**Hand-over after the visit: tracked spraying robot for vineyards**

The customer is a wine growers' cooperative with its own machine workshop. Spraying days are short and tractor drivers are scarce, so it wants a tracked robot that sprays without a driver. The workshop will build 25 a year for its members.

**The work**
- It follows mapped rows by itself and treats both sides in one pass. For loading and awkward corners a person steers it from a distance.
- Rows stand 1.8 m apart. Leaves reach from 0.6 to 1.8 m above the ground.
- It carries 200 kg of spray mix, and at least 15 l of clean water for rinsing in the field.
- Speed is at least 3.5 km/h on the level. Rows climb up to 25%; going slower downhill is fine.
- It works three hours between stops for energy.
- Headlands are 3.5 m deep.

**Limits**
- Length 3.0 m (trailer), height 2.1 m (shed door), width 1.6 m at any height (leaf walls).
- Empty mass 1,300 kg at most, for the trailer.
- Average ground pressure with a full tank: 40 kPa at most. They spray after rain.
- Electrics are 12 V, like their tractors.

**People**
- Pickers may stand in a row, or lie in the grass, where a body is about 0.2 m high. Driving ahead by itself, the machine must stop before it presses hard on anyone.
- Staff will climb on the rear whatever we tell them. Reckon with 100 kg.

**Surroundings**
Rain, dust, cut canes, copper and sulphur sprays, and a hose-down every evening.

**Money and service**
This is a middle-priced machine: it has to pay against a tractor and driver, but they won't accept one that stands still in June. Their own fitters will repair it, so worn parts must come off with ordinary tools. Processes and suppliers are open.

## Design

**What the slope and the headland ask of the tracks**

I reckon with 1,000 kg empty and 1,200 kg full, or 11.8 kN. The hardest moment is a turn while climbing 25%. The slope takes 11.8 × 0.243 / 2 = 1.4 kN a track and rolling about 0.45 kN. Scrubbing round, at a friction of 0.6 on 872 mm of ground contact, takes 0.6 × 11.8 × 0.872 / 4 / 0.97 = 1.6 kN. Together that is 3.5 kN on a pitch radius of 126 mm, or about 440 Nm.

Each track gets a hydraulic motor of 12 cm³ with a 25:1 planetary reducer, rated at 480 Nm with 800 Nm peak. At 85 rpm, eleven teeth of 72 mm pitch give 1.12 m/s, or 4.0 km/h.

The belt is 230 mm wide, so the average pressure is 11.8 kN / (2 × 0.23 × 0.872 m²) = 29 kPa. A 180 mm belt would give 38 kPa, and would pass 40 if the machine came out a tenth heavier.

**Diesel, oil and one belt**

On level ground the machine needs about 19 kW: 11 for the fan, 5 for the liquid pump's oil circuit and the rest for tracks and cooling. Three hours of that is 57 kWh, a battery of some 380 kg at 0.15 kWh/kg. A 27 kW diesel weighs 160 kg, and its 22 l of fuel last over three hours. Diesel wins.

Two variable pumps behind the flywheel drive the tracks separately, so the machine turns on the spot. A gear pump feeds the liquid pump's motor. The fan would lose about a quarter of its power in a hydraulic drive, so a wedge belt drives it from the pumps' through shaft, stepped up 200:125 to 4,800 rpm, through an electric clutch.

**Where 200 kg of liquid can sit**

A tank behind the hull would hang its whole load behind the rear rollers. I put it on a stand over the engine instead, where its middle lies 7 mm ahead of the rear roller's axle. It is a saddle whose two legs hang outside the stand. The legs hold 30 l, which saves 58 mm of height against a plain box, and each drains from its floor. To the brim it holds 200 l; it is filled with 190 l, which is 200 kg only if the mix weighs 1.05 kg/l.

The stand has four posts of 60 × 60 × 3 tube. A stop at 0.4 g pushes with about 1 kN, 0.8 m above the upper bolts, which bends each post to about 17 MPa.

The tank is folded from 2 mm stainless 304, because of the copper and sulphur. A moulded plastic saddle would need its own tool for 25 a year.

**Undercarriage**

Each side has five lower rollers and one above. Four of the lower ones ride in pairs on bogies that swing 10° each way, so the belt follows stones. Three cross beams of 80 × 80 × 5 tube in S355 join the sides. If one beam alone carried the whole machine, with 5.9 kN from each track at 285 mm from the hull's rail, it would see about 51 MPa.

The sprocket is in front, so at peak torque the idler takes 1.8 times the belt's pull, 11.4 kN. Its recoil spring is preloaded to 12.2 kN (98 N/mm × 125 mm) and reaches 18.1 kN after 60 mm. That puts 9 kN on each idler bearing, above the static rating of a 6204 ball bearing, so the idlers have NJ 204 roller bearings. The lower rollers carry about 1.2 kN each and keep sealed 6204s.

**Reaching the leaves**

One radial fan wheel, 400 mm across, blows into two volutes, each with an outlet on a ball joint. Tilted up 30°, an outlet's jet, which fans out 37° each way, covers a row 0.9 m from the machine's middle from about 0.75 to 2.1 m. For the low leaves, three nozzles a side on the pump frame aim at 0.55, 0.9 and 1.4 m on the row.

I expect 4,400 m³/h. Through two mouths of 26 × 320 mm, less their vanes, that is over 80 m/s. The fan's pressure is an estimate.

**Stopping for a person**

The front scanner looks out about 0.49 m above the ground, over someone lying down, so it can't do the job alone. A foam bumper covers the full track width from 130 to 330 mm. On wet grass with a grip of 0.4 the machine stops from 1.12 m/s in 0.11 + 0.16 = 0.27 m. The foam is 450 mm deep; at 70% compression, less 30 mm to trip, it leaves 285 mm.

From full speed the foam has only 13 mm to spare, so the controller holds the machine to 3.5 km/h whenever it drives by itself. Downhill it lowers the speed with the grade. Scanners, bumper, stop buttons and radio stop all open two contactors: the pumps centre, the brakes close and the fan clutch lets go.

**How it is made**

At 25 a year nothing justifies press tools or moulds. The hull is 6 mm folded sheet on sawn tube, laser cut and welded, then powder coated. The rear pump frame gets the most spray, so it is hot-dip galvanised; its tubes need holes for the zinc. The valve hood and air outlets are printed in nylon. Engine, pumps, drives, belts, valves and electronics are bought, except for the board that drives the coils.

**Hoses, looms and the cabinet**

Track hoses leave through two 70 mm holes in the hull's floor, behind a belly guard. The coils of the track pumps, oil valves and fan clutch plug into one sealed junction box on the front bulkhead. The control cabinet stands on the right side, with eleven glands in its floor. Two satellite antennas, 1,050 mm apart for a heading, stand on a mast rail at the height of the leaf tops.

**Building and repairing it**

1. Weld and coat the chassis; fit tensioners, rollers, drives and belts.
2. Put in the oil tank, fuel tank, valve block and battery.
3. Lower in the engine with its pumps, fit fan, guards and bumper, and close the bay.
4. Bolt in the stand and slide the radiator in from the rear.
5. Hang the pump frame on four M16 bolts, then fit tank, pipes and cabinet.

Rollers come off with one M12 bolt at each end.

**Check against the brief**

- Mix, 200 kg: missed by up to 10 kg if the mix is as light as water; the tank must become about 20 mm taller. Rinse water: met, 20 l against 15.
- Speed, 3.5 km/h: met, 4.0 km/h on the level, and 3.5 by itself.
- 25% rows: met on drive torque at 1,200 kg. At the heavier mass below, a turn on the climb takes about 490 Nm, just over the rating but well under the peak. With ballast up to 1,300 kg empty, that short turn takes about 550 Nm, and a straight climb about 300. I estimate that the full machine tips backward at 25°, against a slope of 14°; to be tested.
- Three hours: met by calculation, 22 l × 0.84 kg/l / (19 kW × 0.25 kg/kWh) = 3.9 h on the level; to be tested.
- Headland: met; turning takes about 2.8 m of the 3.5.
- Length, 3.0 m: met, 2.60 m. Height, 2.1 m: met, 1.83 m. Width, 1.6 m: met, 1.26 m over the air outlets when they are tilted; the tracks measure 1.20 m.
- Mass: 1,000 kg is an estimate, and a tally of the groups comes nearer 1,130 kg. Both are under 1,300, and the heavier leaves 170 kg for ballast and rear foam; to be weighed.
- Ground pressure, 40 kPa: met, 29 kPa, or 33 at the heavier figure and 37 with all the ballast that the mass limit allows.
- 12 V: met; every electrical device is chosen for it.
- Mapped rows: computer, satellite receivers and inertial unit are fitted; the steering is to be tested. Steering from a distance: met, by radio remote control.
- Ordinary tools: met for taking off rollers, idlers, sprockets and belts; missed for new wheel bearings and the recoil spring, which need a press. So with the first batch the workshop builds four rollers and two idlers with bearings in, and two forks with the spring in, for its shelf. On a plain thread a spanner could free the spring's 12 kN, so 5 mm spring pins lock the tie rod to both nut and seat; each holds about 140 Nm, more than an arm gives on a 24 mm spanner.
- Leaf cover: the aim reaches all of it; the deposit is to be tested.
- Stopping: within the foam's depth by calculation; to be tested on wet grass. How hard the foam presses by then isn't shown: its force must be had from the maker, and measured on a dummy 0.2 m high, which the bumper overlaps by only 70 mm. By itself, at 3.5 km/h, it takes 0.10 + 0.12 = 0.22 m on the level, with 67 mm to spare. The worst is a 7% descent, where the controller only begins to slow it further and the slope leaves 0.33 of grip: 0.097 + 0.146 = 0.243 m, with 42 mm to spare. The mast rail and its antennas end at the bumper's width, because antennas 1,120 mm apart would stand out 35 mm beyond it at head height; the heading is 7% coarser for it. The tilted air outlets still stand out 30 mm and the cabinet door's vent 11 mm, and there only the scanner protects a person; to be tested too.
- 100 kg on the rear: at the worst corner 250 Nm / 7.8 cm³ = 32 MPa in the frame's front post. The welds of the hull's end plate are estimated at about 50 MPa; to be tested. On a full machine that person also cuts the 25° tipping angle to about 18°; front ballast must be sized in the tip test.
- Spray and hose-down: to be tested. The cabinet's filter fan and door vent have no rating against a jet, so they need hose-proof hoods first.
- Rain, dust and canes: screens cover the radiator and the fan's inlet, and a guard the track hoses under the hull; to be tested.
- Price: not costed; a year's cost against a tractor and driver must be worked out before release.

Weak spots:
- The low bumper leaves an approach angle of 9°, so the foot of a steep row must be rounded to a radius of 5.5 m or more. Do the members' rows allow it? If not, the bumper must follow the ground.
- There is no rear bumper. The machine backs only at 0.3 m/s, while someone holds the remote control's lever. A person lying behind could be run over, so it needs foam there too; depth and ground clearance are to be worked out.
- The recoil spring works at 720 MPa, and a sample needs a set test.

To do next, as the model that follows has neither rear foam nor ballast yet:
1. Before release: rear foam and ballast, the taller tank, the cabinet's hoods, the front foam's force and the year's cost.
2. Meanwhile: ask about the rows.

design.py (build123d, millimetres) builds the pieces and their assembly, and ends with product, the parts list, where each made piece names the folder of its shop programs. Its other words: bodies: what moves as one, the first standing still; joins: how the copies of a body hold; joints: a tree, each at 0 in the pose drawn; stops: copies that meet at the end of a range; couples: gears, screws, belts and cables; rolls: how it runs on the floor; springs: their two ends; cables: drawn only; order: each copy with the way it comes from, and how far; show: about six seconds of the product at work; along: threaded on before the wire is fixed; carries: the load of its use; yearly: how many are made in a year; spec: the ratings, loads, sizes and flows of such a product; drives: what moves each axis; tools: tool points with their payload. Part 1 of 7:

FILE: design.py
"""Tracked vineyard spraying robot: a diesel-hydrostatic carrier with a saddle tank, a pump frame, a blower and a satellite mast.

Sizes are in the machine's own frame: x runs forward from the rear face of the tank, y to the left, z up from the ground.
HEADING turns the whole, so that the machine drives along +y.
"""

import math
from bisect import bisect
from contextlib import contextmanager
from itertools import accumulate

from build123d import *


X, Y, Z = Vector(1, 0, 0), Vector(0, 1, 0), Vector(0, 0, 1)
HEADING = 90
SIDES = {"right": -1, "left": 1}
CLEAR = {3: 3.4, 4: 4.5, 5: 5.5, 6: 6.6, 8: 9, 10: 11, 12: 13.5, 16: 17.5}  # clearance holes by thread
PITCH = {3: 0.5, 4: 0.7, 5: 0.8, 6: 1, 8: 1.25, 10: 1.5, 12: 1.75, 16: 2}

# Track: a rubber belt 230 x 72 with 43 links
TRACK_Y, TRACK_W, TRACK_LINKS = 485, 230, 43
CARCASS, CORD, LUG_H, HORN_H = 22, 10, 20, 20  # CORD: the pitch line above the inner face
WHEEL_T = 20  # sprocket and idler disc, which run between the horns
ROLLER_R, ROLLER_W = 55, 110
ROLLER_WAIST_R = 19  # at full recoil the idler runs in the first roller's waist
ROLLER_Z = LUG_H + CARCASS + ROLLER_R
FIRST_ROLLER, CARRIER = (218, ROLLER_Z), (475, 337)
IDLER, IDLER_R, IDLER_PCD = (140, 255), 135, 130
SPROCKET, SPROCKET_R, SPROCKET_TEETH, TOOTH_H = (1245, 175), 116, 11, 19
DRIVE_SPIGOT, DRIVE_PCD, DRIVE_FLANGE, MOTOR_PLATE_T = 140, 160, 180, 20
BOGIE_X, BOGIE_HALF, PIVOT_Z, BOGIE_SWING = (520, 975), 115, 120, 10
PIVOT_LUG_T, PIVOT_LUG_Y = 15, 50.5
PIVOT_D, PIVOT_BORE, PIVOT_SPIGOT = 25, 28, 20
BOGIE_STOP_X, BOGIE_STOP_T, BOGIE_STOP_H = 46, 15, 25  # from the pivot; the plates meet it with the rollers 2.5 under the beam
SIDE_PLATE_T, FORK_T = 8, 12  # the first roller's hangers are as thick as the fork's arms
BEAM_X, BEAM_W, BEAM_H, BEAM_WALL, BEAM_Z = (360, 1080), 120, 100, 4, 225
BEARING_SEAT, BEARING_W = 31, 14  # from a wheel's middle to the inner face of each bearing
END_FLOAT = 0.5  # one seat of each wheel is this much deeper, so that the axle's bolts can't brace the bearings against each other
SEAL_BORE, SEAL_D, SEAL_W = 30, 47, 7  # a lip seal outside each bearing, with grease behind it
AXLE_D, AXLE_HALF, SPACER_HEAD = 20, 53, 4  # a sleeve on each end reaches on to the side plate
SEAL_SLEEVE_BORE, SEAL_SLEEVE_L = AXLE_D + 0.02, BEAM_W / 2 - BEARING_SEAT - BEARING_W
WASHERS = {5: (5.3, 10, 1), 6: (6.4, 17, 3), 8: (8.4, 24, 2), 12: (13, 37, 3)}  # bore, outside, thickness
FORK_X, SLIDE_L, SLIDE_WALL, RECOIL, TAKE_UP = 297, 300, 4, 60, 15  # TAKE_UP: for a belt that has stretched
FORK_CORNER = 6  # cut off the fork's back, which recoils over the first roller's hangers
SPRING_X, SPRING_D, SPRING_WIRE, SPRING_COILS, SPRING_FITTED, SPRING_FREE = 307, 80, 16, 26, 590, 715  # 12.2 kN as fitted, over the 11.4 kN that the drive's peak puts on the idler; 18.1 kN at full recoil
CUP_X, CUP_T, CUP_SPIGOT, GUIDE_D, GUIDE_WALL = SPRING_X + SPRING_FITTED, 12, 40, 42.4, 2.6
TIE_ROD_X, TIE_ROD_L = SPRING_X + 6, 620
TIE_NUT_H, ROD_PIN_D, ROD_PIN_L = 16, 5, 24
ROD_PINS = (SPRING_X + 18, CUP_X + CUP_T + TIE_NUT_H / 2)  # they lock the rod in its seat and in its nut, so that no spanner frees the spring
STOP_X = 505  # the screws that keep the fork in the beam while the belt is off
STOP_SLOT = (STOP_X - FORK_X + (TAKE_UP - RECOIL - 4) / 2, TAKE_UP + RECOIL + 4 + CLEAR[8])  # middle and length
BARREL_X, BARREL_BORE, BARREL_FLOOR, GREASE_L, BARREL_SCREWS = 936, 40, 1044, 25, (-21, 21)  # grease cylinder; empty, it gives the belt 50 of slack
PISTON_END, NIPPLE_X = BARREL_FLOOR - GREASE_L, BARREL_FLOOR + 8
SLEEVE_D, SLEEVE_WALL, SLEEVE_HOLE = 21.3, 3.6, 21.5  # welded in where a bolt M12 passes through a tube
ACCESS_SCREWS = [(NIPPLE_X, BEAM_Z + s * 31) for s in (-1, 1)]
CROSS_X, CROSS_TUBE, PAD_T = (582, 860), 80, 10
WEB_X, WEB_FOOT, WEB_T = (346, 380), (288, 100), 5  # between the first roller's hangers: its lap under the beam, and its lower edge
DRIVE_BEAM_X = 1110  # a third cross beam ties the motor plates together
EYE_X, EYE_Z, EYE_ROD, EYE_R = (452, 975), 175, 14, 27

# Chassis
TUB_X, TUB_Y, TUB_Z, TUB_T, TUB_BEND = (-165, 1290), 340, 365, 6, 8
FLOOR_Z = TUB_Z + TUB_T
SILL_X, SILL_Y, SILL_Z = 90, 392, 580
RAIL_X, RAIL_Y, RAIL_W, RAIL_H, RAIL_WALL = (-25, 1285), 200, 60, TUB_Z - BEAM_Z - CROSS_TUBE / 2, 4
FLOOR_HALF, OUTRIGGER_X = TUB_Y - TUB_T - TUB_BEND, (250, 590, 900)  # the tail beam and the outriggers carry the side walls
BELLY_Y, BELLY_Z, BELLY_T, BELLY_BOLT_Y, BELLY_BOLT_Z = 270, 145, 3, (-130, 130), TUB_Z + 22
SHIM_T = 2  # packs the play between weldments that are bolted together
END_X, END_TOP = TUB_X[0] - TUB_T, 665
HITCH_Y, HITCH_T, HITCH_BOLTS = 255, 10, [(-207, 616), (-262, 616)]
FLOOR_WAYS = [(1200, s * 112) for s in (-1, 1)]  # hoses to the track drives
END_WAY, WAY_D = (-215, 440), 70
SKID_LIP, SKID_Y, SKID_L, SKID_SLOPE = (-190, 305), 300, 105, 20

# Stand over the engine
POST, POST_WALL, STAND_TOP = 60, 3, 1185
POST_X, POST_Y, POST_FOOT = (TUB_X[0] + POST / 2, 590), TUB_Y - TUB_T - SHIM_T - POST / 2, 380
POST_BOLT_Z, GUSSET_T = (440, 520), 4
END_BOLT_Z = 642  # a bolt through each rear post holds the top of the end plate against the hitch's pull
SCREEN_X, SCREEN_Z, SCREEN_SCREW_Z, SCREEN_LATCH = -195, (695, 1112), (790, 1000), (-193, 1085)
RADIATOR_SCREW_Z, RIVET_HOLE, RIVET_HEAD = (730, 1050), 9, 1.5  # rivet nuts M6 in the posts
RADIATOR_X, RADIATOR_SHEET = (TUB_X[0], TUB_X[0] + POST), 3  # it is drawn out rearward, between the posts
SCREEN_SEAT = TUB_X[0] - RIVET_HEAD - RADIATOR_SHEET
TAB_Y, TAB_T, TAB_REACH, BAY_SHEET = POST_Y - 18, 6, 185, 2  # the tabs that the bay screens are bolted to
BAY_SCREWS = [(TUB_X[0] + POST + TAB_REACH, 730), *[(x, STAND_TOP - POST - TAB_REACH) for x in (100, 245)]]
SHOE_BOLTS = [(-72, 682), (-72, 622)]
REAR_STOP, REAR_STOP_EARS = Vector(-127, POST_Y + POST / 2 + GUSSET_T + 6, 1000), (-63, 63)  # on the left post
STAY = [(-150, 1228), (-245, 1092)]
KEY_PANEL, LEAD_HOLE, PANEL_GUARD_LINE = (2, 921), 18, [(-42, 0, 0), (-42, -58, 0), (42, -58, 0), (42, 0, 0)]
COVER_Y, COVER_T, MESH_T = 430, 2, 1.5
COVER_FACE = [(120, 565), (555, 565), (555, 915), (520, 955), (265, 955), (75, 675)]
COVER_WINDOW = [(172, 605, 15), (482, 605, 15), (482, 700, 20), (518, 750, 20), (518, 863, 20), (316, 863, 20), (172, 762, 20)]
COVER_SCREW_X, COVER_SCREW_Z = (145, 537), (620, 725)
HOOD_X, HOOD_TOP, HOOD_SCREWS = 750, 915, [(762, 535), (1270, 535)]  # the screws pass behind and ahead of the fuel tank
HOOD_Y, HOOD_T, HOOD_HANDLES = TUB_Y - TUB_T - 0.5, 2, [(1050, y) for y in (-150, 150)]  # its legs spring out to the tub's walls
HANDLE_LINE = [(-60, 0, 0), (-60, 0, 45), (60, 0, 45), (60, 0, 0)]
NECK_D, NECK_TOP = 63, HOOD_TOP + 50  # the fuel and oil fillers stand out of the hood, through grommets

# Engine, pumps and what stands in the bay
ENGINE = Vector(600, 0, 570)  # the crankshaft at the face of the flywheel housing
ENGINE_FEET, PUMPS_FEET = [(x, y) for x in (-440, -140) for y in (-225, 225)], [(480, y) for y in (-85, 85)]
ENGINE_PAD_T, ENGINE_MOUNT_H = 20, 50
FOOT_Z = FLOOR_Z + ENGINE_PAD_T + ENGINE_MOUNT_H - ENGINE.Z
BELL_D, BELL_PCD, BELL_PILOT, PUMP_PLATE_T, REGISTER_H = 356, 333.4, 314.32, 12, 4  # flywheel housing SAE 5
REGISTER_D, PUMP_PLATE_D = BELL_PILOT - 0.06, BELL_D + 4
SAE_B_PILOT, SAE_B_BOLTS = 101.6, 146  # pump flange SAE B, two bolts
PUMPS_L, CLUTCH_PD, FAN_PULLEY_PD, BELT_X = 478, 200, 125, 1168
FILTER_SCREWS, SILENCER_SCREWS = [(-50, y, 232) for y in (-60, 60)], [(x, 150, 300) for x in (-390, -210)]
OIL_TANK, OIL_SIZE, OIL_T, OIL_TOP_T = Vector(880, -225, FLOOR_Z), (250, 190, 470), 3, 6
FUEL_TANK, BATTERY, VALVE_BLOCK = Vector(900, 225, FLOOR_Z), Vector(1163, -240, FLOOR_Z), Vector(690, 200, FLOOR_Z)
TANK_EARS = [(x, y) for x in (-143, 143) for y in (-75, 75)]
LIMITER_L, LIMITER_HOLE = 7, 9.5  # steel sleeves in the plastic ears and flanges that are bolted down
BATTERY_SIZE, STRAP_W, STRAP_T, STRAP_HOLES = (175, 175, 190), 40, 3, [(x, 0) for x in (-110, 110)]
BLOCK_EARS = [(0, y) for y in (-65, 65)]
OIL_PORTS, OIL_OUTLET = (-55, 55), Vector(95, OIL_SIZE[1] / 2, 36)  # filler and return filter; the suction stub
JUNCTION, JUNCTION_EARS = Vector(TUB_X[1], -200, 780), (-92, 92)
SOCKETS = [(y, z) for z in range(50, -51, -20) for y in (14, -14)]
LOOM_WAY, NOSE_WAY, EDGE_WAY, SPRAY_WAYS = (1050, 645), (-172, 490), (1395, -60), [(s * 285, 610) for s in (-1, 1)]
BATTERY_POSTS, ISOLATOR, ISOLATOR_SCREWS = [(x, 62) for x in (-55, 55)], Vector(TUB_X[1], 275, 500), (-30, 30)
FUSE_BOX, FUSE_BOX_EARS, FUSE_BOX_GLANDS = Vector(688, TUB_T - TUB_Y, 490), (-60, 60), (-25, 0, 25)  # on the right wall, between the stand and the hood

# Blower
# At 4800 rpm the wheel gives 5.7 kPa and 4400 m3/h for 10.6 kW. The air leaves the mouths at 85 m/s, which takes 4.3 kPa;
# the inlet screen takes 0.2, the eye 0.25, the outlets' bell mouths 0.3 and the ball joints, at full tilt, 0.6.
FAN = Vector(TUB_X[1], 0, 820)  # the fan's axis at the inner face of the bulkhead
CASE_HALF, CASE_L, CASE_T, CASE_RIM_T = 270, 180, 2, 4
TONGUE, SCROLL_TOP, SCROLL_R, COVER_D = 214, 257, (250, 175), 470  # two volutes, each from its tongue half round to an outlet
CASE_X = TUB_X[1] + TUB_T
CASE_DRAIN_D, CASE_DRAIN_Y = 12, 85  # at the floor of the lower volute, beside the scanner
CASE_SCREWS = [(y * s, z * s) for y, z in ((132, 178), (-57, 214), (-214, 57)) for s in (-1, 1)]
FAN_D, FAN_EYE, FAN_BLADES, BLADE_W, BLADE_L, FAN_SHEET = 400, 250, 10, 60, 105, 3
INLET_BORE, INLET_SCREEN, INLET_DEEP, INLET_SHEET = FAN_EYE - 12, 300, 70, 2
INLET_SLOT, INLET_PITCH, INLET_SLOTS = 10, 13, 21  # 920 cm2 in all, twice the eye; the blades lie over 100 behind them
BLADE_ROOT, BLADE_LEAN, FAN_SEAT = 128, -65, 18  # the tips trail
BLADE_TABS, TAB_L, FAN_BORE = (-30, 30), 14, 50  # the tabs place each blade in slots of the disc and the ring
FAN_HUB_PCD, HOUSING_L, HOUSING_PCD, HOUSING_SPIGOT = 80, 100, 110, 70
WAVE_WASHER_OD, WAVE_WASHER_ID, WAVE_WASHER_T, WAVE_WASHER_HIGH = 51.6, 43.5, 0.6, 2.4  # it presses with 100 N at this height
KEY_W, KEY_H, KEY_L, SHAFT_END = 8, 7, 25, 38  # parallel key DIN 6885 on a 25 shaft
KEYWAY_W, KEYWAY_TO = 8.04, 15.8  # in a hub, D10
COLLAR_D = 31  # the abutment of a 6205-2RS; the keyway runs out through it
BELT_W, BELT_H, BELT_UP, GROOVE_DEEP = 14, 13, 3.5, 14  # section SPB (ISO 4183): datum width, height, and the groove above and below the datum
TENSIONER, TENSIONER_PD, TENSIONER_ARM, TENSIONER_SWING = (102, 714), 112, 100, 15  # inside the slack run of a belt of 1060; its swing gives 22 and takes up 30
TENSIONER_PIVOT, ARM_X, ARM_T = Vector(FAN.X, TENSIONER[0], TENSIONER[1] + TENSIONER_ARM), BELT_X + 22, 8
BELT_GUARD_X, BELT_GUARD_Y, BELT_GUARD_Z, BELT_GUARD_T = 1126, (-112, 200), (465, 905), 1.5
CLUTCH_R, ENGINE_SWAY = 78, 10  # the guard's opening leaves the clutch this much room to move with the engine on its mounts
BELT_GUARD_SCREWS = [(y + s * 16, z) for y, s in zip(BELT_GUARD_Y, (-1, 1)) for z in (660, 760)]
LOCK_WASHER_T = 2.5
OUTLET_X, OUTLET_PCD, OUTLET_BORE, OUTLET_SQUARE = CASE_X + CASE_L / 2, 176, 110, 150
OUTLET_THROAT = OUTLET_BORE + 24  # where the bell mouth of each ball begins
BALL_D, BALL_OUT, OUTLET_SWING, OUTLET_RISE = 160, 100, 25, 30  # degrees each way: along the row, and up or down
MOUTH, VANE_Y, FISHTAIL_EAR = 205, 65, BALL_D / 2 + 14  # from the ball's centre
SOCKET_SLIT, MOUTH_SLIT = 2, 0.5  # between the halves, which rest on the vanes and are drawn onto the ball
MOUTH_GAP, MOUTH_W = 26, 320  # it fans out 37 degrees each way: tilted up, it wets a row 0.9 m away from 0.8 to 2 m high
METER_AT, METER_L = 18, 34  # a metering valve in each vane's boss

# Bumper and scanners
# The bumper meets a person who lies in the row (200 high) as it does one who stands. It trips after 30 and gives 285 more, to 70% of its depth.
# On wet grass (grip 0.4, and 0.1 s for the stop circuit) the machine stops in 272 from 1.12 m/s, and in 218 from the 0.97 that it keeps to by itself. Downhill its speed is held lower, in step
# with the grade: 0.91 m/s at 10% (it stops in 233), 0.71 at 20% (201) and 0.5 at 30% (183). The bumper clears the foot of a row that is rounded to R 5.5 m.
# The scanners' protective fields reach 850 ahead and 600 back; at the foot of a 30% row the ground enters their planes at 1220 and 740.
NOSE_X, NOSE_Z, NOSE_Y, BUMPER_X, BUMPER_Z = 1526, 445, 300, 1470, 230
BUMPER_HALF, BUMPER_DEEP, BUMPER_H = TRACK_Y + TRACK_W / 2, 450, 200
BUMPER_BOLTS = [(y, z) for y in (-340, -115, 115, 340) for z in (-40, 40)]
CHANNEL_H, CHANNEL_LEG, CHANNEL_T = 140, 40, 4
SCANNER_X, TAIL_SCANNER, SCANNER_BOLT_Y, SCANNER_PLATE_T = 1485, Vector(-415, 0, 445), (-25, 25), 4  # one looks ahead; one hangs inside the guard, and looks back under it

# Pump frame
TUBE, TUBE_WALL, HOOP_R = 50, 3, 175
HOOP_X, HOOP_Y, HOOP_TOP, HORN_X = -485, 280, 1175, -360  # centre lines
HORN_BEND, HORN_TIP = 42, 50
GUARD_X, GUARD_Z = -655, 490
BAR_X, BAR_Z, BAR_FOOT, BAR_T, BAR_BOLT_Y = GUARD_X + HOOP_R, 515, 475, 12, (-165, -60, 60, 165)
NOZZLE_Z, NOZZLE_RISE, NOZZLE_STEM = (548, 758, 968), (0, 15, 35), 80  # each is aimed up by its rise, in degrees
STEP_W, STEP_Z = 55, 556
PANEL_TOP, PANEL_SCREW_Z = 1008, (600, 920)
PEDESTAL_X, PEDESTAL_Y, PEDESTAL_TOP, PEDESTAL_T = (-472, -303), 80, 812, 5
EAR_X, EAR_Y, EAR_TOP, EAR_T = (-603, -522), 38, 1335, 6
PUMP = Vector(-411, 0, 925)  # the shaft at the pump's face
PUMP_FEET = [(x, y) for x in (22, 88) for y in (-45, 45)]
SAE_A_PILOT, SAE_A_BOLTS, PILOT_L = 82.55, 106.4, 6  # motor flange SAE A, two bolts
PUMP_BELL, ADAPTER_L, PUMP_SHAFT_L, ORBIT_SHAFT_L = 58, 36, 36, 55  # the shafts end 3 apart
ADAPTER_R, ADAPTER_LUG_R, ADAPTER_LEAD_IN = 46, 14, 1
ORBIT_FACE = PUMP - X * (PUMP_BELL + ADAPTER_L)
ORBIT_PORTS, ORBIT_DRAIN, HOSE_LEAN = [Vector(-38, y, -62) for y in (-18, 18)], Vector(-116, 0, 0), Vector(-1, 1, 0).normalized()
G_THREADS = {"1/4": (13.157, 1.337), "1/2": (20.955, 1.814), "3/4": (26.441, 1.814)}  # pipe threads ISO 228: diameter and pitch
HOSE_END, DRAIN_END = ("1/2", 24, 19, 45), ("1/4", 17, 10, 90)  # thread, flats, hose, bend
STRAINER, STRAINER_BOLT_Y = Vector(-270, 0, 520), (-45, 45)
BOWL_DEEP, SELECTOR, RINSE_TAIL = 125, Vector(-34, 0, 45), Vector(0, 70, -65)  # from the strainer's middle
DRAIN_BORE, DRAIN_BALL, DRAIN_DROP = 20, 30, 32  # the ball lies DRAIN_DROP under the bowl, at the lowest point of the circuit
TIE_Y, TIE_ANGLES = (70, -15, -98), (42, 68)  # on the guard's straight, and round its corner

# Valves under the blue hood
VALVE_X, VALVE_SCREWS, SECTION_Y = -205, [(150, 1240), (235, 1240)], (135, 195, 255)
RETURN_TAIL = Vector(38, 312, VALVE_SCREWS[0][1] - 12)  # the regulator's surplus leaves at the manifold's end; x is from the bracket
HOOD_AXIS, HOOD_WALL, HOOD_SPLIT = -170, 2.5, 200
BLUE_SCREWS = [(270, 1342), (228, 1328), (172, 1308), (132, 1294)]
BLUE_ROWS = [(-520, 26, 1396, 1428), (-440, 45, 1366, 1426), (-330, 59, 1330, 1419), (-235, 66, 1296, 1426), (-150, 66, 1266, 1398), (-70, 63, 1238, 1362), (0, 56, 1212, 1314), (48, 36, 1200, 1268)]  # -y, half width, rim, crown

# Tank
TANK_L, TANK_Y, TANK_Z, TANK_H, TANK_T, TANK_LAP = 450, 590, 1010, 520, 2, 25
LEG_Y, LEG_H, LEG_SEAM, BAFFLE_Y = 405, 190, 186, 200
FILLER_D, FILLER_PCD, FILLER_STUDS, STUD_L = 300, 356, 12, 16  # it holds 200 l to the brim, and is filled with 190 l (200 kg) of mix
MOUNT_OUT, MOUNT_PAD_T, MOUNT_H, FOOT_REACH = 42, 10, 40, 74
DRAIN, PIPE_D, PIPE_WALL, PIPE_R = Vector(60, 497, 0), 60, 3, 90
DRAIN_FLANGE_Z, DRAIN_FLANGE_D, DRAIN_PCD, SEAL_GAP = 984, 104, 84, 1.6  # each gasket of 2 is squeezed by a fifth
DOUBLER_X, DOUBLER_HALF, DOUBLER_T = (5, 150), 88, 6  # under each leg, from wall to wall
PIPE_KNEE_Z, PIPE_END_Y, ELBOW_LEG = 915, 350, 100
PIPE_SLANT = Vector(DRAIN.X - STRAINER.X, 0, PIPE_KNEE_Z - STRAINER.Z).normalized()
ELBOW_LINE = [(ELBOW_LEG, 0, 0), (0, 0, 0), (0, 0, DRAIN.Y - PIPE_END_Y)]  # from the seam
GAUGE_Y, GAUGE_Z = 535, (1060, 1470)
RETURN_PORT = (395, RETURN_TAIL.Z)  # surplus liquid stirs the tank
RINSE_TANK, RINSE_SIZE, RINSE_ARM_T = Vector(1000, 430, SILL_Z), (400, 160, 340), 6  # 20 l of clean water on the left sill
RINSE_ARM_X, RINSE_BOLT_Y, RINSE_OUTLET = (-140, 140), (-15, 55), Vector(-230, 0, 26)

# Mast
PROFILE, CORE_BORE, MAST_X, MAST_Y, MAST_Z, MAST_HALF = 40, 6.8, POST_X[1], 260, 1715, BUMPER_HALF - 5  # with its caps and antennas it is as wide as the bumper
ANTENNA_Y, STUD_H, STUD_THREAD = BUMPER_HALF - 75, 28, (15.875, 25.4 / 11)  # antenna stud 5/8-11 UNC
IMU_BOLT_Y, CORNER_BOLT = (-30, 30), 62
BRACE = [(-62, MAST_Z), (-MAST_Y, 1235)]
CHEEK_T, CHEEK_BOLTS = 8, (25, 85)  # each post is bolted against a cheek
RAIL_TIE_Y = (345, -125, -470)

# Cabinet and its frame
FRAME_TUBE, FRAME_WALL, FRAME_BEND, FRAME_Y, FRAME_BAR_T = 40, 2.5, 160, -370, 10
FRAME_APEX, FRAME_LEG_X, FRAME_KNEE_Z, FRAME_LEAN, FRAME_SLOPE, FRAME_POST_X = (860, 1680), 712, 930, 22, 32, 1255
CABINET, CAB_W, CAB_H, CAB_D, CAB_T = Vector(1081, FRAME_Y - FRAME_TUBE / 2 - FRAME_BAR_T, 1255), 400, 600, 184, 1.5
RIM_T, DOOR_GAP, GASKET_T, CAB_BOLTS = 3, 10, 14, [(u, v) for u in (-135, 135) for v in (-245, 245)]
LOCKS, HINGE_V, DOOR_VENT = [(160, v) for v in (-197, 197)], (-220, 220), (10, -141)
CAB_FAN, CAB_SWITCH, CAB_SIDE_GLAND, CAB_STOP, PUCK = (95, 133), (72, -43), (75, -130), (110, 150), (-150, 150)  # depth and height; the puck: across and depth
BEACON = (CAB_STOP[0], 245)  # depth and height, on the front wall
GLAND_U, GLAND_DEPTH = (-150, -100, -50, 0, 50, 100, 150), 90
SCANNER_GLANDS, SCANNER_GLAND_DEPTH = [(50, 100), (-100, -50)], 140  # a second row: supply and data, of the front and the rear scanner
FLOOR_GLANDS = [(u, GLAND_DEPTH) for u in GLAND_U] + [(u, SCANNER_GLAND_DEPTH) for pair in SCANNER_GLANDS for u in pair]
PANEL_DEPTH, PANEL_T, COMPUTER, RECEIVERS, DIN_V, BOARD = 12, 4, (-80, 165), [(106, 190), (106, 120)], 5, (0, -150)
COMPUTER_EARS, RECEIVER_EARS, DIN_SCREWS = [(u, v) for u in (-70, 70) for v in (-62, 62)], [(0, v) for v in (-26, 26)], [(u, 0) for u in (-150, 150)]
BOARD_SIZE, BOARD_T, BOARD_LIFT = (200, 130), 1.6, 10
BOARD_HOLES = [(u, v) for u in (-95, 0, 95) for v in (-60, 60)]
TERMINAL_U, TERMINAL_V, SENSOR_TERMINAL = [s * u for s in (-1, 1) for u in range(14, 75, 15)], -57, (60, 57)  # the first is the supply's


# Modelling helpers


def polar(radius, count, start=0):
    return [(radius * math.cos(a), radius * math.sin(a)) for a in (math.radians(start + 360 * k / count) for k in range(count))]


def aim(at, way, x=None):
    """A place whose z axis points along way."""
    return Location(Plane(origin=at, z_dir=way, x_dir=x))


def outline(*corners, mode=Mode.ADD):
    """A polygon in the open sketch; a third number rounds its corner."""
    with BuildSketch() as shape:
        Polygon(*[c[:2] for c in corners], align=None)
        for c in corners:
            if len(c) > 2 and c[2]:
                fillet(shape.vertices().sort_by_distance((c[0], c[1], 0))[0], c[2])
    add(shape.sketch, mode=mode)


def panel(u0, u1, v0, v1, r=0, mode=Mode.ADD):
    outline((u0, v0, r), (u1, v0, r), (u1, v1, r), (u0, v1, r), mode=mode)


def holes(d, *centres):
    with Locations(*centres):
        Circle(d / 2, mode=Mode.SUBTRACT)


def bent(points, t, r):
    """The section of a folded sheet: one face runs through the points, the metal lies to their left, r is the inside radius, or one for each bend."""
    p = [Vector(*q) for q in points]
    left = [Z.cross(b - a).normalized() for a, b in zip(p, p[1:])]
    near, far, insides = [], [], (0, *r, 0) if isinstance(r, tuple) else [r] * len(p)
    for q, a, b, r in zip(p, [left[0], *left], [*left, left[-1]], insides):
        turn, inner = a.cross(b).Z, q + (a + b) * (t / (1 + a.dot(b)))
        radii = (0, 0) if abs(turn) < 1e-9 else (r + t, r) if turn > 0 else (r, r + t)
        near.append((q.X, q.Y, radii[0]))
        far.append((inner.X, inner.Y, radii[1]))
    outline(*near, *far[::-1])


def flange(plane, a, b, angle, length, t, r, flare=(0, 0)):
    """Folds a flange on the edge a-b of a flat on the plane, whose metal lies left of that edge; flare widens its tip at a and at b."""
    a, b, n = plane.from_local_coords(a), plane.from_local_coords(b), plane.z_dir
    along, half = (b - a).normalized(), (b - a).length / 2
    axis = Axis(a + n * (t + r if angle > 0 else -r), -along if angle > 0 else along)
    edge = Face(Wire.make_polygon([a, b, b + n * t, a + n * t]))
    flat = Plane((a + b) / 2, -along, n) * Face(Wire.make_polygon([(-half, 0), (half, 0), (half + flare[0], length), (-half - flare[1], length)]))
    add([Solid.revolve(edge, abs(angle), axis), Solid.extrude(flat, n * t).rotate(axis, abs(angle))])


def tray(plane, w, h, depth, t, r):
    """A sheet w by h outside, with four flanges that stand depth high along the plane's normal."""
    u, v = w / 2 - r - t, h / 2 - r - t
    corners = [(-u, -v), (u, -v), (u, v), (-u, v)]
    add(Solid.extrude(plane * Face(Wire.make_polygon(corners)), plane.z_dir * t))
    for a, b in zip(corners, corners[1:] + corners[:1]):
        flange(plane, a, b, 90, depth - r - t, t, r)


def hollow_section(w, h, wall):
    RectangleRounded(w, h, 2 * wall)
    RectangleRounded(w - 2 * wall, h - 2 * wall, wall, mode=Mode.SUBTRACT)


def turned(*profile, mode=Mode.ADD):
    """Revolves (radius, z) points about z."""
    with BuildSketch(Plane.XZ) as half:
        outline(*profile)
    revolve(half.sketch, Axis.Z, mode=mode)


def rod(d, a, b, mode=Mode.ADD):
    a, b = Vector(a), Vector(b)
    add(Solid.make_cylinder(d / 2, (b - a).length, Plane(a, z_dir=b - a)), mode=mode)


def drill(d, way, depth, *mouths):
    """Holes from their mouths along way."""
    add([Solid.make_cylinder(d / 2, depth, Plane(m, z_dir=way)) for m in mouths], mode=Mode.SUBTRACT)


def block(x0, x1, y0, y1, z0, z1, r=0, mode=Mode.ADD):
    box = Solid.make_box(x1 - x0, y1 - y0, z1 - z0, Plane((x0, y0, z0)))
    add(box.fillet(r, box.edges()) if r else box, mode=mode)


def hexagon(flats, at, way, height, mode=Mode.ADD):
    face = Plane(at, z_dir=way) * Face(Wire.make_polygon(polar(flats / math.sqrt(3), 6)))
    add(Solid.extrude(face, Vector(way).normalized() * height), mode=mode)


def bends(corners, radius):
    """The centre line of a bent tube."""
    with BuildLine() as line:
        FilletPolyline(*corners, radius=radius)
    return Wire(line.edges())


def round_path(circles, grow):
    """Arcs and straights round circles (u, v, r), listed clockwise, r negative for one outside: (centre, radius, first angle, last angle) of each arc."""
    normals = []
    for (u, v, r), (p, q, s) in zip(circles, circles[1:] + circles[:1]):
        normals.append(math.atan2(q - v, p - u) + math.acos((r - s) / math.hypot(p - u, q - v)))
    return [(Vector(u, v), r + grow, a, a - (a - b) % math.copysign(math.tau, r)) for (u, v, r), a, b in zip(circles, normals[-1:] + normals, normals)]


def radial(angle):
    return Vector(math.cos(angle), math.sin(angle))


def wrap(circles, grow=0, mode=Mode.ADD):
    """The face that a belt round the circles shuts in."""
    arcs, edges = round_path(circles, grow), []
    for (c, r, a, b), (e, s, f, _) in zip(arcs, arcs[1:] + arcs[:1]):
        edges += [Edge.make_three_point_arc(*(c + radial(t) * r for t in (a, (a + b) / 2, b))), Edge.make_line(c + radial(b) * r, e + radial(f) * s)]
    add(Face(Wire(edges)), mode=mode)


# Standard parts


def make_bolt(d, length):
    """Hexagon bolt ISO 4017."""
    flats, high = {6: (10, 4), 8: (13, 5.3), 10: (16, 6.4), 12: (18, 7.5), 16: (24, 10)}[d]
    with BuildPart() as bolt:
        hexagon(flats, (0, 0, 0), Z, high)
        turned((0, 0), (flats, 0), (flats, high - 0.29 * flats), (flats / 2, high), (0, high), mode=Mode.INTERSECT)
        turned((0, 0), (d / 2, 0), (d / 2, 0.6 - length), (d / 2 - 0.6, -length), (0, -length))
    return bolt.part


def make_cap_screw(d, length):
    """Socket cap screw ISO 4762."""
    head, key = {3: (5.5, 2.5), 4: (7, 3), 5: (8.5, 4), 6: (10, 5), 8: (13, 6), 10: (16, 8)}[d]
    with BuildPart() as screw:
        turned((0, d), (0.45 * head, d), (head / 2, 0.9 * d), (head / 2, 0), (d / 2, 0), (d / 2, 0.4 - length), (d / 2 - 0.4, -length), (0, -length))
        hexagon(key, (0, 0, d), -Z, 0.55 * d, Mode.SUBTRACT)
    return screw.part


def make_button_screw(d, length):
    """Button head screw ISO 7380."""
    head, high, key = {4: (7.6, 2.2, 2.5), 5: (9.5, 2.75, 3), 6: (10.5, 3.3, 4)}[d]
    with BuildPart() as screw:
        turned((0, high), (0.25 * head, high), (0.42 * head, 0.55 * high), (head / 2, 0.15 * high), (head / 2, 0), (d / 2, 0), (d / 2, 0.5 - length), (d / 2 - 0.5, -length), (0, -length))
        hexagon(key, (0, 0, high), -Z, 0.6 * high, Mode.SUBTRACT)
    return screw.part


def make_nut(d):
    """Nylon-insert nut ISO 7040."""
    flats, high, whole = {5: (8, 4.7, 6.2), 6: (10, 5.2, 7), 8: (13, 6.8, 9.2), 12: (18, 10.8, 14.4), 16: (24, 14.8, 19.6)}[d]
    with BuildPart() as nut:
        hexagon(flats, (0, 0, 0), Z, high)
        turned((0, high), (0.47 * flats, high), (0.4 * flats, whole), (0, whole))
        drill(d, Z, whole, (0, 0, 0))
    return nut.part


def make_ring(bore, outside, width):
    """A ring of a ball bearing, a washer or a plain sleeve."""
    with BuildPart() as ring:
        turned((bore / 2, 0), (outside / 2, 0), (outside / 2, width), (bore / 2, width))
    return ring.part


def make_washer(d):
    return make_ring(*WASHERS[d])


def make_grommet(hole, panel):
    """The panel reaches from z = 0 down."""
    r, low = hole / 2, -panel - 2
    with BuildPart() as grommet:
        turned((r - 3, 2, 0.4), (r + 3, 2, 0.8), (r + 3, 0), (r, 0), (r, -panel), (r + 3, -panel), (r + 3, low, 0.8), (r - 3, low, 0.4))
    return grommet.part


def make_weld_stud(d, length):
    """z = 0 is welded to the sheet."""
    with BuildPart() as stud:
        turned((0, 0), (d / 2 + 0.75, 0), (d / 2 + 0.75, -0.8), (d / 2, -0.8), (d / 2, 0.5 - length), (d / 2 - 0.5, -length), (0, -length))
    return stud.part


def make_flange_sleeve():
    """Takes a bolt's preload off the plastic; z = 0 is under its collar."""
    with BuildPart() as sleeve:
        turned((CLEAR[6] / 2, 1), (8, 1), (8, 0), (4.5, 0), (4.5, -LIMITER_L), (CLEAR[6] / 2, -LIMITER_L))
    return sleeve.part


def make_sleeve(length):
    return make_ring(SLEEVE_D - 2 * SLEEVE_WALL, SLEEVE_D, length)


def make_key():
    with BuildPart() as key:
        with BuildSketch():
            SlotOverall(KEY_L, KEY_W)
        extrude(amount=KEY_H)
    return key.part


def make_tie_rod():
    with BuildPart() as tie:
        turned((0, 0), (8, 0), (8, 0.6 - TIE_ROD_L), (7.4, -TIE_ROD_L), (0, -TIE_ROD_L))
        drill(ROD_PIN_D, Y, 20, *[(0, -10, x - TIE_ROD_X - TIE_ROD_L) for x in ROD_PINS])
    return tie.part


def make_tie_nut():
    """It is drilled for its pin together with the rod, while the press still holds the spring."""
    with BuildPart() as nut:
        hexagon(24, (0, 0, 0), Z, TIE_NUT_H)
        drill(16, Z, TIE_NUT_H, (0, 0, 0))
        drill(ROD_PIN_D, Y, 30, (0, -15, TIE_NUT_H / 2))
    return nut.part


def make_clinch_nut():
    with BuildPart() as nut:
        turned((3, -0.9), (4.35, -0.9), (4.35, 0), (5.5, 0), (5.5, 4), (3, 4))
    return nut.part


def make_threaded_insert():
    with BuildPart() as insert:
        turned((3, 0), (3.5, 0), (3.5, -12), (3, -12))
    return insert.part


def make_rivet_nut():
    """Its neck has swelled to the hole; the collar that it folds behind the wall is left off."""
    with BuildPart() as nut:
        turned((3.6, RIVET_HEAD), (6.5, RIVET_HEAD), (6.5, 0), (4.5, 0), (4.5, -14), (3, -14), (3, -7.5), (3.6, -7.5))
    return nut.part


def make_tube_plug():
    with BuildPart() as plug:
        with BuildSketch():
            RectangleRounded(FRAME_TUBE, FRAME_TUBE, 2 * FRAME_WALL)
        extrude(amount=5)
        fillet(plug.faces().sort_by(Axis.Z)[-1].edges(), 2)
        for inset, top, deep in ((1.2, 0, 13), *[(0, -z, 0.9) for z in (2, 5, 8, 11)]):  # a sleeve with four ribs
            with BuildSketch(Plane.XY.offset(top)):
                RectangleRounded(FRAME_TUBE - 2 * (FRAME_WALL + inset), FRAME_TUBE - 2 * (FRAME_WALL + inset), FRAME_WALL - inset)
            extrude(amount=-deep)
        block(-14.5, 14.5, -14.5, 14.5, -13, 0, mode=Mode.SUBTRACT)
    return plug.part


def make_rubber_mount(d, high, thread, stud):
    """Rubber between two steel plates: a stud below, a tapped hole above."""
    with BuildPart() as mount:
        turned((0, -stud), (thread / 2, -stud), (thread / 2, 0), (d / 2, 0), (d / 2, 4), (d / 2 - 3, high / 2), (d / 2, high - 4), (d / 2, high), (0, high))
        drill(thread, -Z, 20, (0, 0, high))
    return mount.part


# Track units: y = 0 is the middle of the belt, or of the plate

TRACK_WHEELS = [(*IDLER, IDLER_R), (*CARRIER, ROLLER_R), (*SPROCKET, SPROCKET_R), (BOGIE_X[1] + BOGIE_HALF, ROLLER_Z, ROLLER_R), (*FIRST_ROLLER, ROLLER_R)]


def track_stations(shift):
    """A place on the belt's inner face for each link, x along the belt and z outward; shift is in pitches from a sprocket tooth."""
    arcs, runs = round_path(TRACK_WHEELS, CORD), []
    for (c, r, a, b), (e, s, f, _) in zip(arcs, arcs[1:] + arcs[:1]):
        runs += [r * (a - b), (e + radial(f) * s - c - radial(b) * r).length]
    marks, stations = [0, *accumulate(runs)], []
    tooth = marks[4] + arcs[2][1] * (arcs[2][2] % math.tau)
    for link in range(TRACK_LINKS):
        s = (tooth + (link + shift) * marks[-1] / TRACK_LINKS) % marks[-1]
        k = bisect(marks, s) - 1
        c, r, a, b = arcs[k // 2]
        out = radial(b if k % 2 else a - (s - marks[k]) / r)
        p = c + out * (r - CORD) + out.cross(Z) * ((s - marks[k]) * (k % 2))
        stations.append(aim((p.X, 0, p.Y), (out.X, 0, out.Y), (out.Y, 0, -out.X)))
    return stations


def make_track():
    def frustum(low, high):
        return Solid.make_loft([Wire.make_polygon(low), Wire.make_polygon(high)], ruled=True)

    def lug(side):  # half a chevron; the two rows are staggered
        return frustum(*([(x + k * half, side * y, z) for x, y, k in ((20, 14, -1), (20, 14, 1), (-22, TRACK_W / 2 + 2, 1), (-22, TRACK_W / 2 + 2, -1))] for half, z in ((21, CORD), (8, CARCASS + LUG_H + 2))))

    def horn(side):
        return frustum(*([(k * half, side * y, z) for y, k in ((13, -1), (13, 1), (wide, 1), (wide, -1))] for half, wide, z in ((15, 31, 3), (6, 26, -HORN_H))))

    with BuildPart() as track:
        with BuildSketch(Plane.XZ):
            wrap(TRACK_WHEELS, CARCASS)
            wrap(TRACK_WHEELS, mode=Mode.SUBTRACT)
        extrude(amount=TRACK_W / 2, both=True)
        add([at * lug(side) for side in (-1, 1) for at in track_stations(side / 4)])
        with BuildSketch(Plane.XZ):
            wrap(TRACK_WHEELS, CARCASS + LUG_H)
        extrude(amount=TRACK_W / 2, both=True, mode=Mode.INTERSECT)
        add([at * horn(side) for side in (-1, 1) for at in track_stations(0.5)])
        add([at * Solid.make_box(38, WHEEL_T + 4, 45, Plane((-19, -WHEEL_T / 2 - 2, -12))) for at in track_stations(0)], mode=Mode.SUBTRACT)  # windows for the teeth
    return track.part


def make_track_beam():
    """Its -y wall is the outer one, with the window for the grease gun."""
    with BuildPart() as beam:
        with BuildSketch(Plane.YZ.offset(BEAM_X[0])):
            hollow_section(BEAM_W, BEAM_H, BEAM_WALL)
        extrude(amount=BEAM_X[1] - BEAM_X[0])
        drill(CLEAR[8], Y, BEAM_W, (STOP_X, -BEAM_W / 2, 0))
        drill(25, Y, 10, (NIPPLE_X, -BEAM_W / 2, 0))
        drill(4, Y, 10, *[(x, -BEAM_W / 2, z - BEAM_Z) for x, z in ACCESS_SCREWS])
    return beam.part


def make_beam_end():
    """Takes the thrust of the grease cylinder."""
    with BuildPart() as end:
        with BuildSketch(Plane.YZ):
            RectangleRounded(BEAM_W - 3, BEAM_H - 3, 6)
            holes(CLEAR[8], *[(0, z) for z in BARREL_SCREWS])
        extrude(amount=SIDE_PLATE_T)
    return end.part


def make_access_cover():
    with BuildPart() as cover:
        with BuildSketch(Plane.XZ):
            panel(NIPPLE_X - 18, NIPPLE_X + 18, BEAM_Z - 42, BEAM_Z + 42, 8)
            holes(CLEAR[4], *ACCESS_SCREWS)
        extrude(amount=1.5, both=True)
    return cover.part


def make_beam_pad():
    with BuildPart() as pad:
        with BuildSketch(Plane.XZ):
            RectangleRounded(CROSS_TUBE + 20, BEAM_H - 2 * BEAM_WALL, 6)
        extrude(amount=PAD_T / 2, both=True)
    return pad.part


def make_cross_beam():
    with BuildPart() as beam:
        with BuildSketch(Plane.XZ):
            hollow_section(CROSS_TUBE, CROSS_TUBE, 5)
        extrude(amount=TRACK_Y - BEAM_W / 2 - PAD_T, both=True)
        drill(6, Z, 10, (0, 0, -CROSS_TUBE / 2))  # vent
    return beam.part


def make_drive_beam():
    with BuildPart() as beam:
        with BuildSketch(Plane.XZ):
            hollow_section(CROSS_TUBE, CROSS_TUBE, 5)
        extrude(amount=TRACK_Y - BEAM_W / 2 - MOTOR_PLATE_T, both=True)
        drill(8, Z, 10, *[(0, y, -CROSS_TUBE / 2) for y in BELLY_BOLT_Y])
    return beam.part


def make_chassis_rail():
    with BuildPart() as rail:
        with BuildSketch(Plane.YZ):
            hollow_section(RAIL_W, RAIL_H, RAIL_WALL)
        extrude(amount=RAIL_X[1] - RAIL_X[0])
    return rail.part


def make_tail_beam():
    with BuildPart() as beam:
        with BuildSketch(Plane.XZ):
            hollow_section(RAIL_W, RAIL_H, RAIL_WALL)
        extrude(amount=FLOOR_HALF, both=True)
    return beam.part


def make_outrigger():
    root = RAIL_Y + RAIL_W / 2
    with BuildPart() as rib:
        with BuildSketch(Plane.YZ):
            outline((root, TUB_Z), (root, TUB_Z - RAIL_H + 10), (FLOOR_HALF, TUB_Z - 20, 6), (FLOOR_HALF, TUB_Z))
        extrude(amount=TUB_T / 2, both=True)
    return rib.part


def make_belly_guard():
    """Under and ahead of the hoses to the track drives."""
    under = BEAM_Z - CROSS_TUBE / 2
    rise, back = under - BELLY_Z, DRIVE_BEAM_X + CROSS_TUBE / 2 + 10
    with BuildPart() as guard:
        with BuildSketch(Plane.XZ):
            bent([(CASE_X, BELLY_BOLT_Z + 15), (CASE_X, BELLY_Z + 35), (CASE_X - 35, BELLY_Z), (back + rise, BELLY_Z), (back, under), (DRIVE_BEAM_X - 20, under)], BELLY_T, 6)
        extrude(amount=BELLY_Y, both=True)
        drill(CLEAR[8], X, BELLY_T, *[(CASE_X, y, BELLY_BOLT_Z) for y in BELLY_BOLT_Y])
        drill(CLEAR[8], -Z, BELLY_T, *[(DRIVE_BEAM_X, y, under) for y in BELLY_BOLT_Y])
    return guard.part


def make_roller_hanger():
    x, z = FIRST_ROLLER
    low = BEAM_Z - BEAM_H / 2
    with BuildPart() as hanger:
        with BuildSketch(Plane.XZ):
            outline((x - 52, z - 28, 18), (325, z - 28, 20), (372, 140, 25), (418, low - 15, 6), (418, BEAM_Z - 8, 6), (BEAM_X[0] + 2, BEAM_Z - 8, 6), (BEAM_X[0] + 2, low + 4, 6), (x + 40, low - 10, 30), (x - 22, z + 24, 30))
            holes(AXLE_D, FIRST_ROLLER)
        extrude(amount=FORK_T / 2, both=True)
    return hanger.part


def make_hanger_web():
    """Makes a channel of the two hangers, and leads the side load of steering into the beam's floor."""
    under = BEAM_Z - BEAM_H / 2
    with BuildPart() as web:
        with BuildSketch(Plane.XZ):
            bent([(WEB_X[1], under), (WEB_X[0], under), WEB_FOOT], WEB_T, WEB_T)
        extrude(amount=BEAM_W / 2, both=True)
    return web.part


def make_carrier_bracket():
    x, z = CARRIER
    with BuildPart() as bracket:
        with BuildSketch(Plane.XZ):
            outline((x - 53, BEAM_Z - 40, 5), (x + 53, BEAM_Z - 40, 5), (x + 53, BEAM_Z + 50, 20), (x + 24, z + 26, 20), (x - 24, z + 26, 20), (x - 53, BEAM_Z + 50, 20))
            holes(AXLE_D, CARRIER)
            holes(8, (STOP_X, BEAM_Z))
        extrude(amount=SIDE_PLATE_T / 2, both=True)
    return bracket.part


def make_beam_mouth():
    """A hood that stiffens the beam where the fork enters it."""
    half, top = BEAM_W / 2 + 4, BEAM_Z + 92
    with BuildPart() as hood:
        with BuildSketch(Plane.YZ.offset(BEAM_X[0])):
            bent([(half, BEAM_Z + 6), (half, top), (-half, top), (-half, BEAM_Z + 6)], 4, 12)
        extrude(amount=54)
        with BuildSketch(Plane.XZ):
            panel(BEAM_X[0] + 12, BEAM_X[0] + 42, BEAM_Z + 22, BEAM_Z + 58, 5)
        extrude(amount=half, both=True, mode=Mode.SUBTRACT)
    return hood.part


def make_lashing_eye():
    with BuildPart() as eye:
        with BuildLine(Plane.XZ) as path:
            Line((-EYE_R, 48), (-EYE_R, 0))
            CenterArc((0, 0), EYE_R, 180, 180)
            Line((EYE_R, 0), (EYE_R, 48))
        with BuildSketch(Plane((-EYE_R, 0, 48))):
            Circle(EYE_ROD / 2)
        sweep(path=path.line)
    return eye.part


def make_pivot_lug():
    top = BEAM_Z - BEAM_H / 2 - PIVOT_Z
    with BuildPart() as lug:
        with BuildSketch(Plane.XZ):
            outline((-38, top), (-28, -30, 24), (28, -30, 24), (38, top))
            holes(PIVOT_BORE, (0, 0))
        extrude(amount=PIVOT_LUG_T / 2, both=True)
    return lug.part


def make_pivot_bush():
    r, seat = PIVOT_D / 2, PIVOT_BORE / 2 + 0.02
    with BuildPart() as bush:
        turned((r, 1.5), (17.5, 1.5), (17.5, 0), (seat, 0), (seat, -PIVOT_LUG_T), (r, -PIVOT_LUG_T))
    return bush.part

def make_pivot_pin():
    """Its spigots carry the bogie's plates, which are clamped against its shoulders."""
    r, spigot, half = PIVOT_D / 2 - 0.03, PIVOT_SPIGOT / 2 - 0.1, BEAM_W / 2
    end = half + SIDE_PLATE_T - 0.5
    top = [(r, half - 0.5), (r - 0.5, half), (spigot, half), (spigot, end - 1), (spigot - 1, end), (0, end)]
    with BuildPart() as pin:
        turned(*[(r, -z) for r, z in top[::-1]], *top)
        for s in (-1, 1):
            drill(12, Z * -s, 38, (0, 0, s * end))
    return pin.part


def make_bogie_stop():
    """Across the beam's underside, which is z = 0."""
    half = BEAM_W / 2 + SIDE_PLATE_T - 1
    with BuildPart() as stop:
        with BuildSketch(Plane.YZ):
            panel(-half, half, -BOGIE_STOP_H, 0)
        extrude(amount=BOGIE_STOP_T / 2, both=True)
    return stop.part


def make_bogie_plate():
    low, end = ROLLER_Z - PIVOT_Z, BOGIE_HALF + 26
    with BuildPart() as plate:
        with BuildSketch(Plane.XZ):
            outline((-end, low - 28, 24), (-70, low - 28, 30), (0, low - 6, 60), (70, low - 28, 30), (end, low - 28, 24), (end, low + 22, 24), (0, 34, 60), (-end, low + 22, 24))
            holes(PIVOT_SPIGOT, (0, 0))
            holes(AXLE_D, (-BOGIE_HALF, low), (BOGIE_HALF, low))
        extrude(amount=SIDE_PLATE_T / 2, both=True)
    return plate.part


def bearing_bore(half):
    """From the top face down to the bottom one: a seat N7 for a bearing 20 x 47 and its seal at each end, with a relief for the inner ring."""
    r = 46.98 / 2
    top, bottom = ([(r + 0.8, half), (r, half - 0.8), (r, seat), (20, seat), (20, seat - 1.5), (15, seat - 1.5)] for seat in (BEARING_SEAT, BEARING_SEAT - END_FLOAT))
    return top + [(r, -z) for r, z in bottom[::-1]]


def make_roller():
    """Two treads, and a waist for the belt's horns."""
    half = ROLLER_W / 2
    top = [(ROLLER_WAIST_R, 14), (32, 14), (32, 33), (ROLLER_R, 33), (ROLLER_R, half - 2), (ROLLER_R - 2, half)]
    with BuildPart() as roller:
        turned(*[(r, -z) for r, z in top[::-1]], *top, *bearing_bore(half))
    return roller.part


def make_axle():
    half, r = AXLE_HALF, AXLE_D / 2
    top = [(13, BEARING_SEAT), (r, BEARING_SEAT), (r, half - 1), (r - 1, half), (0, half)]
    with BuildPart() as axle:
        turned(*[(r, -z) for r, z in top[::-1]], *top)
        for s in (-1, 1):
            drill(12, Z * -s, 29, (0, 0, s * half))
    return axle.part


def make_seal_sleeve(stock=0):
    """The seal's track, hardened and ground. z = 0 bears on the inner ring, and its other end on the side plate."""
    r, bore, long = SEAL_BORE / 2, SEAL_SLEEVE_BORE / 2, SEAL_SLEEVE_L
    with BuildPart() as sleeve:
        turned((bore + 0.6, 0), (13.2, 0), (r + stock, 3 + stock / 0.6), (r + stock, long), (bore + 0.6, long), (bore - stock, long - 0.6), (bore - stock, 0.6))
    return sleeve.part


def axle_spacer(plate):
    """z = 0 bears on the side plate. Its spigot fits the plate's reamed hole and the sleeve, and ends 1 short of the axle, so that the bolt clamps the plate."""
    r, hole, end = AXLE_D / 2 - 0.02, CLEAR[12] / 2, AXLE_HALF + 1 - BEAM_W / 2 - plate
    with BuildPart() as spacer:
        turned((hole, end), (r - 1, end), (r, end + 1), (r, 0), (20, 0), (20, SPACER_HEAD - 1), (19, SPACER_HEAD), (hole, SPACER_HEAD))
    return spacer.part


def make_axle_spacer():
    return axle_spacer(SIDE_PLATE_T)


def make_long_axle_spacer():
    return axle_spacer(FORK_T)


def make_wheel_seal():
    """z = 0 is its open side, toward the bearing."""
    r, out = SEAL_BORE / 2, SEAL_D / 2
    with BuildPart() as seal:
        turned((r, 1.5), (r + 1, 0.5), (r + 3, 0.5), (r + 3, SEAL_W - 2), (out - 2, SEAL_W - 2), (out - 2, 0), (out - 0.5, 0), (out, 1), (out, SEAL_W), (r, SEAL_W), (r, SEAL_W - 0.8), (r + 1.2, SEAL_W - 2), (r, 2))
    return seal.part


def make_idler_hub():
    half, face = ROLLER_W / 2, WHEEL_T / 2
    with BuildPart() as hub:
        turned((34, -half), (34.95, 1 - half), (34.95, face), (92, face), (92, face + 19), (87, face + 24), (42, face + 24), (42, half - 3), (39, half), *bearing_bore(half))
        drill(CLEAR[12], Z, 24, *[(x, y, face) for x, y in polar(IDLER_PCD / 2, 6)])
    return hub.part


def make_idler_disc():
    with BuildPart() as disc:
        with BuildSketch():
            Circle(IDLER_R)
            holes(70, (0, 0))
            holes(12, *polar(IDLER_PCD / 2, 6))
        extrude(amount=WHEEL_T / 2, both=True)
    return disc.part


def make_fork_arm():
    x, z = IDLER
    with BuildPart() as arm:
        with BuildSketch(Plane.XZ):
            outline((x - 30, z - 34, 26), (FORK_X, BEAM_Z - 42), (FORK_X, BEAM_Z + 50), (x - 30, z + 28, 26))
            outline((x + 45, z - 24, 6), (FORK_X - 35, BEAM_Z - 16, 6), (FORK_X - 35, BEAM_Z + 28, 6), (x + 45, z + 4, 6), mode=Mode.SUBTRACT)
            holes(AXLE_D, IDLER)
        extrude(amount=FORK_T / 2, both=True)
    return arm.part


def make_fork_back():
    with BuildPart() as back:
        with BuildSketch(Plane.YZ) as plate:
            Rectangle(BEAM_W, BEAM_H - 4)
            chamfer(plate.vertices().group_by(Axis.Y)[0], FORK_CORNER)
        extrude(amount=-FORK_T)
    return back.part


def make_fork_slide():
    """The slots take the stop screws."""
    with BuildPart() as slide:
        with BuildSketch(Plane.YZ):
            hollow_section(BEAM_W - 10, BEAM_H - 10, SLIDE_WALL)
        extrude(amount=SLIDE_L)
        with BuildSketch(Plane.XZ):
            with Locations((STOP_SLOT[0], 0)):
                SlotOverall(STOP_SLOT[1], CLEAR[8])
        extrude(amount=BEAM_W, both=True, mode=Mode.SUBTRACT)
        drill(10, Z, 10, (ROD_PINS[0] - FORK_X, 0, -BEAM_H / 2))  # the way to the tie rod's pin, and a drain
    return slide.part


def make_spring_seat():
    face, r = SPRING_X - FORK_X, GUIDE_D / 2 - GUIDE_WALL - 0.3
    with BuildPart() as seat:
        turned((0, 0), (38, 0), (38, face), (r, face), (r, face + 29), (r - 1, face + 30), (0, face + 30))
        drill(16, -Z, 30, (0, 0, face + 30))
        drill(ROD_PIN_D, Y, 20 + ROD_PIN_L / 2, (0, -20, ROD_PINS[0] - FORK_X))
    return seat.part


def make_spring_guide():
    """Keeps the spring straight, and ends the recoil on the cup."""
    with BuildPart() as guide:
        add(make_ring(GUIDE_D - 2 * GUIDE_WALL, GUIDE_D, SPRING_FITTED - CUP_SPIGOT - RECOIL))
        drill(ROD_PIN_D + 1, Y, GUIDE_D, (0, -GUIDE_D, ROD_PINS[0] - SPRING_X))  # the tie rod's pin passes here
    return guide.part


def make_spring_cup():
    """z = 0 is the face that the spring bears on; the tie rod's nut holds the preload."""
    r = CLEAR[16] / 2
    with BuildPart() as cup:
        turned((r, -CUP_SPIGOT), (22, -CUP_SPIGOT), (23, 1 - CUP_SPIGOT), (23, 0), (38, 0), (38, CUP_T), (r, CUP_T))
    return cup.part


def make_recoil_spring():
    """Chrome-silicon wire, preset, with ground ends: 720 MPa at full recoil, where EN 13906 allows 870 for a load that seldom changes."""
    return make_ring(SPRING_D - 2 * SPRING_WIRE, SPRING_D, SPRING_FITTED)


def make_grease_piston():
    """z = 0 bears on the cup; the tie rod recoils into the hollow."""
    r, end = BARREL_BORE / 2 - 0.04, PISTON_END - CUP_X - CUP_T
    with BuildPart() as piston:
        turned((15, 0), (r, 0), (r, end - 15), (17.1, end - 15), (17.1, end - 10), (r, end - 10), (r, end - 1.5), (r - 1.5, end), (0, end), (0, end - 20), (15, end - 20))
    return piston.part


def make_grease_charge():
    with BuildPart() as grease:
        rod(BARREL_BORE, (0, 0, 0), (0, 0, GREASE_L))
    return grease.part
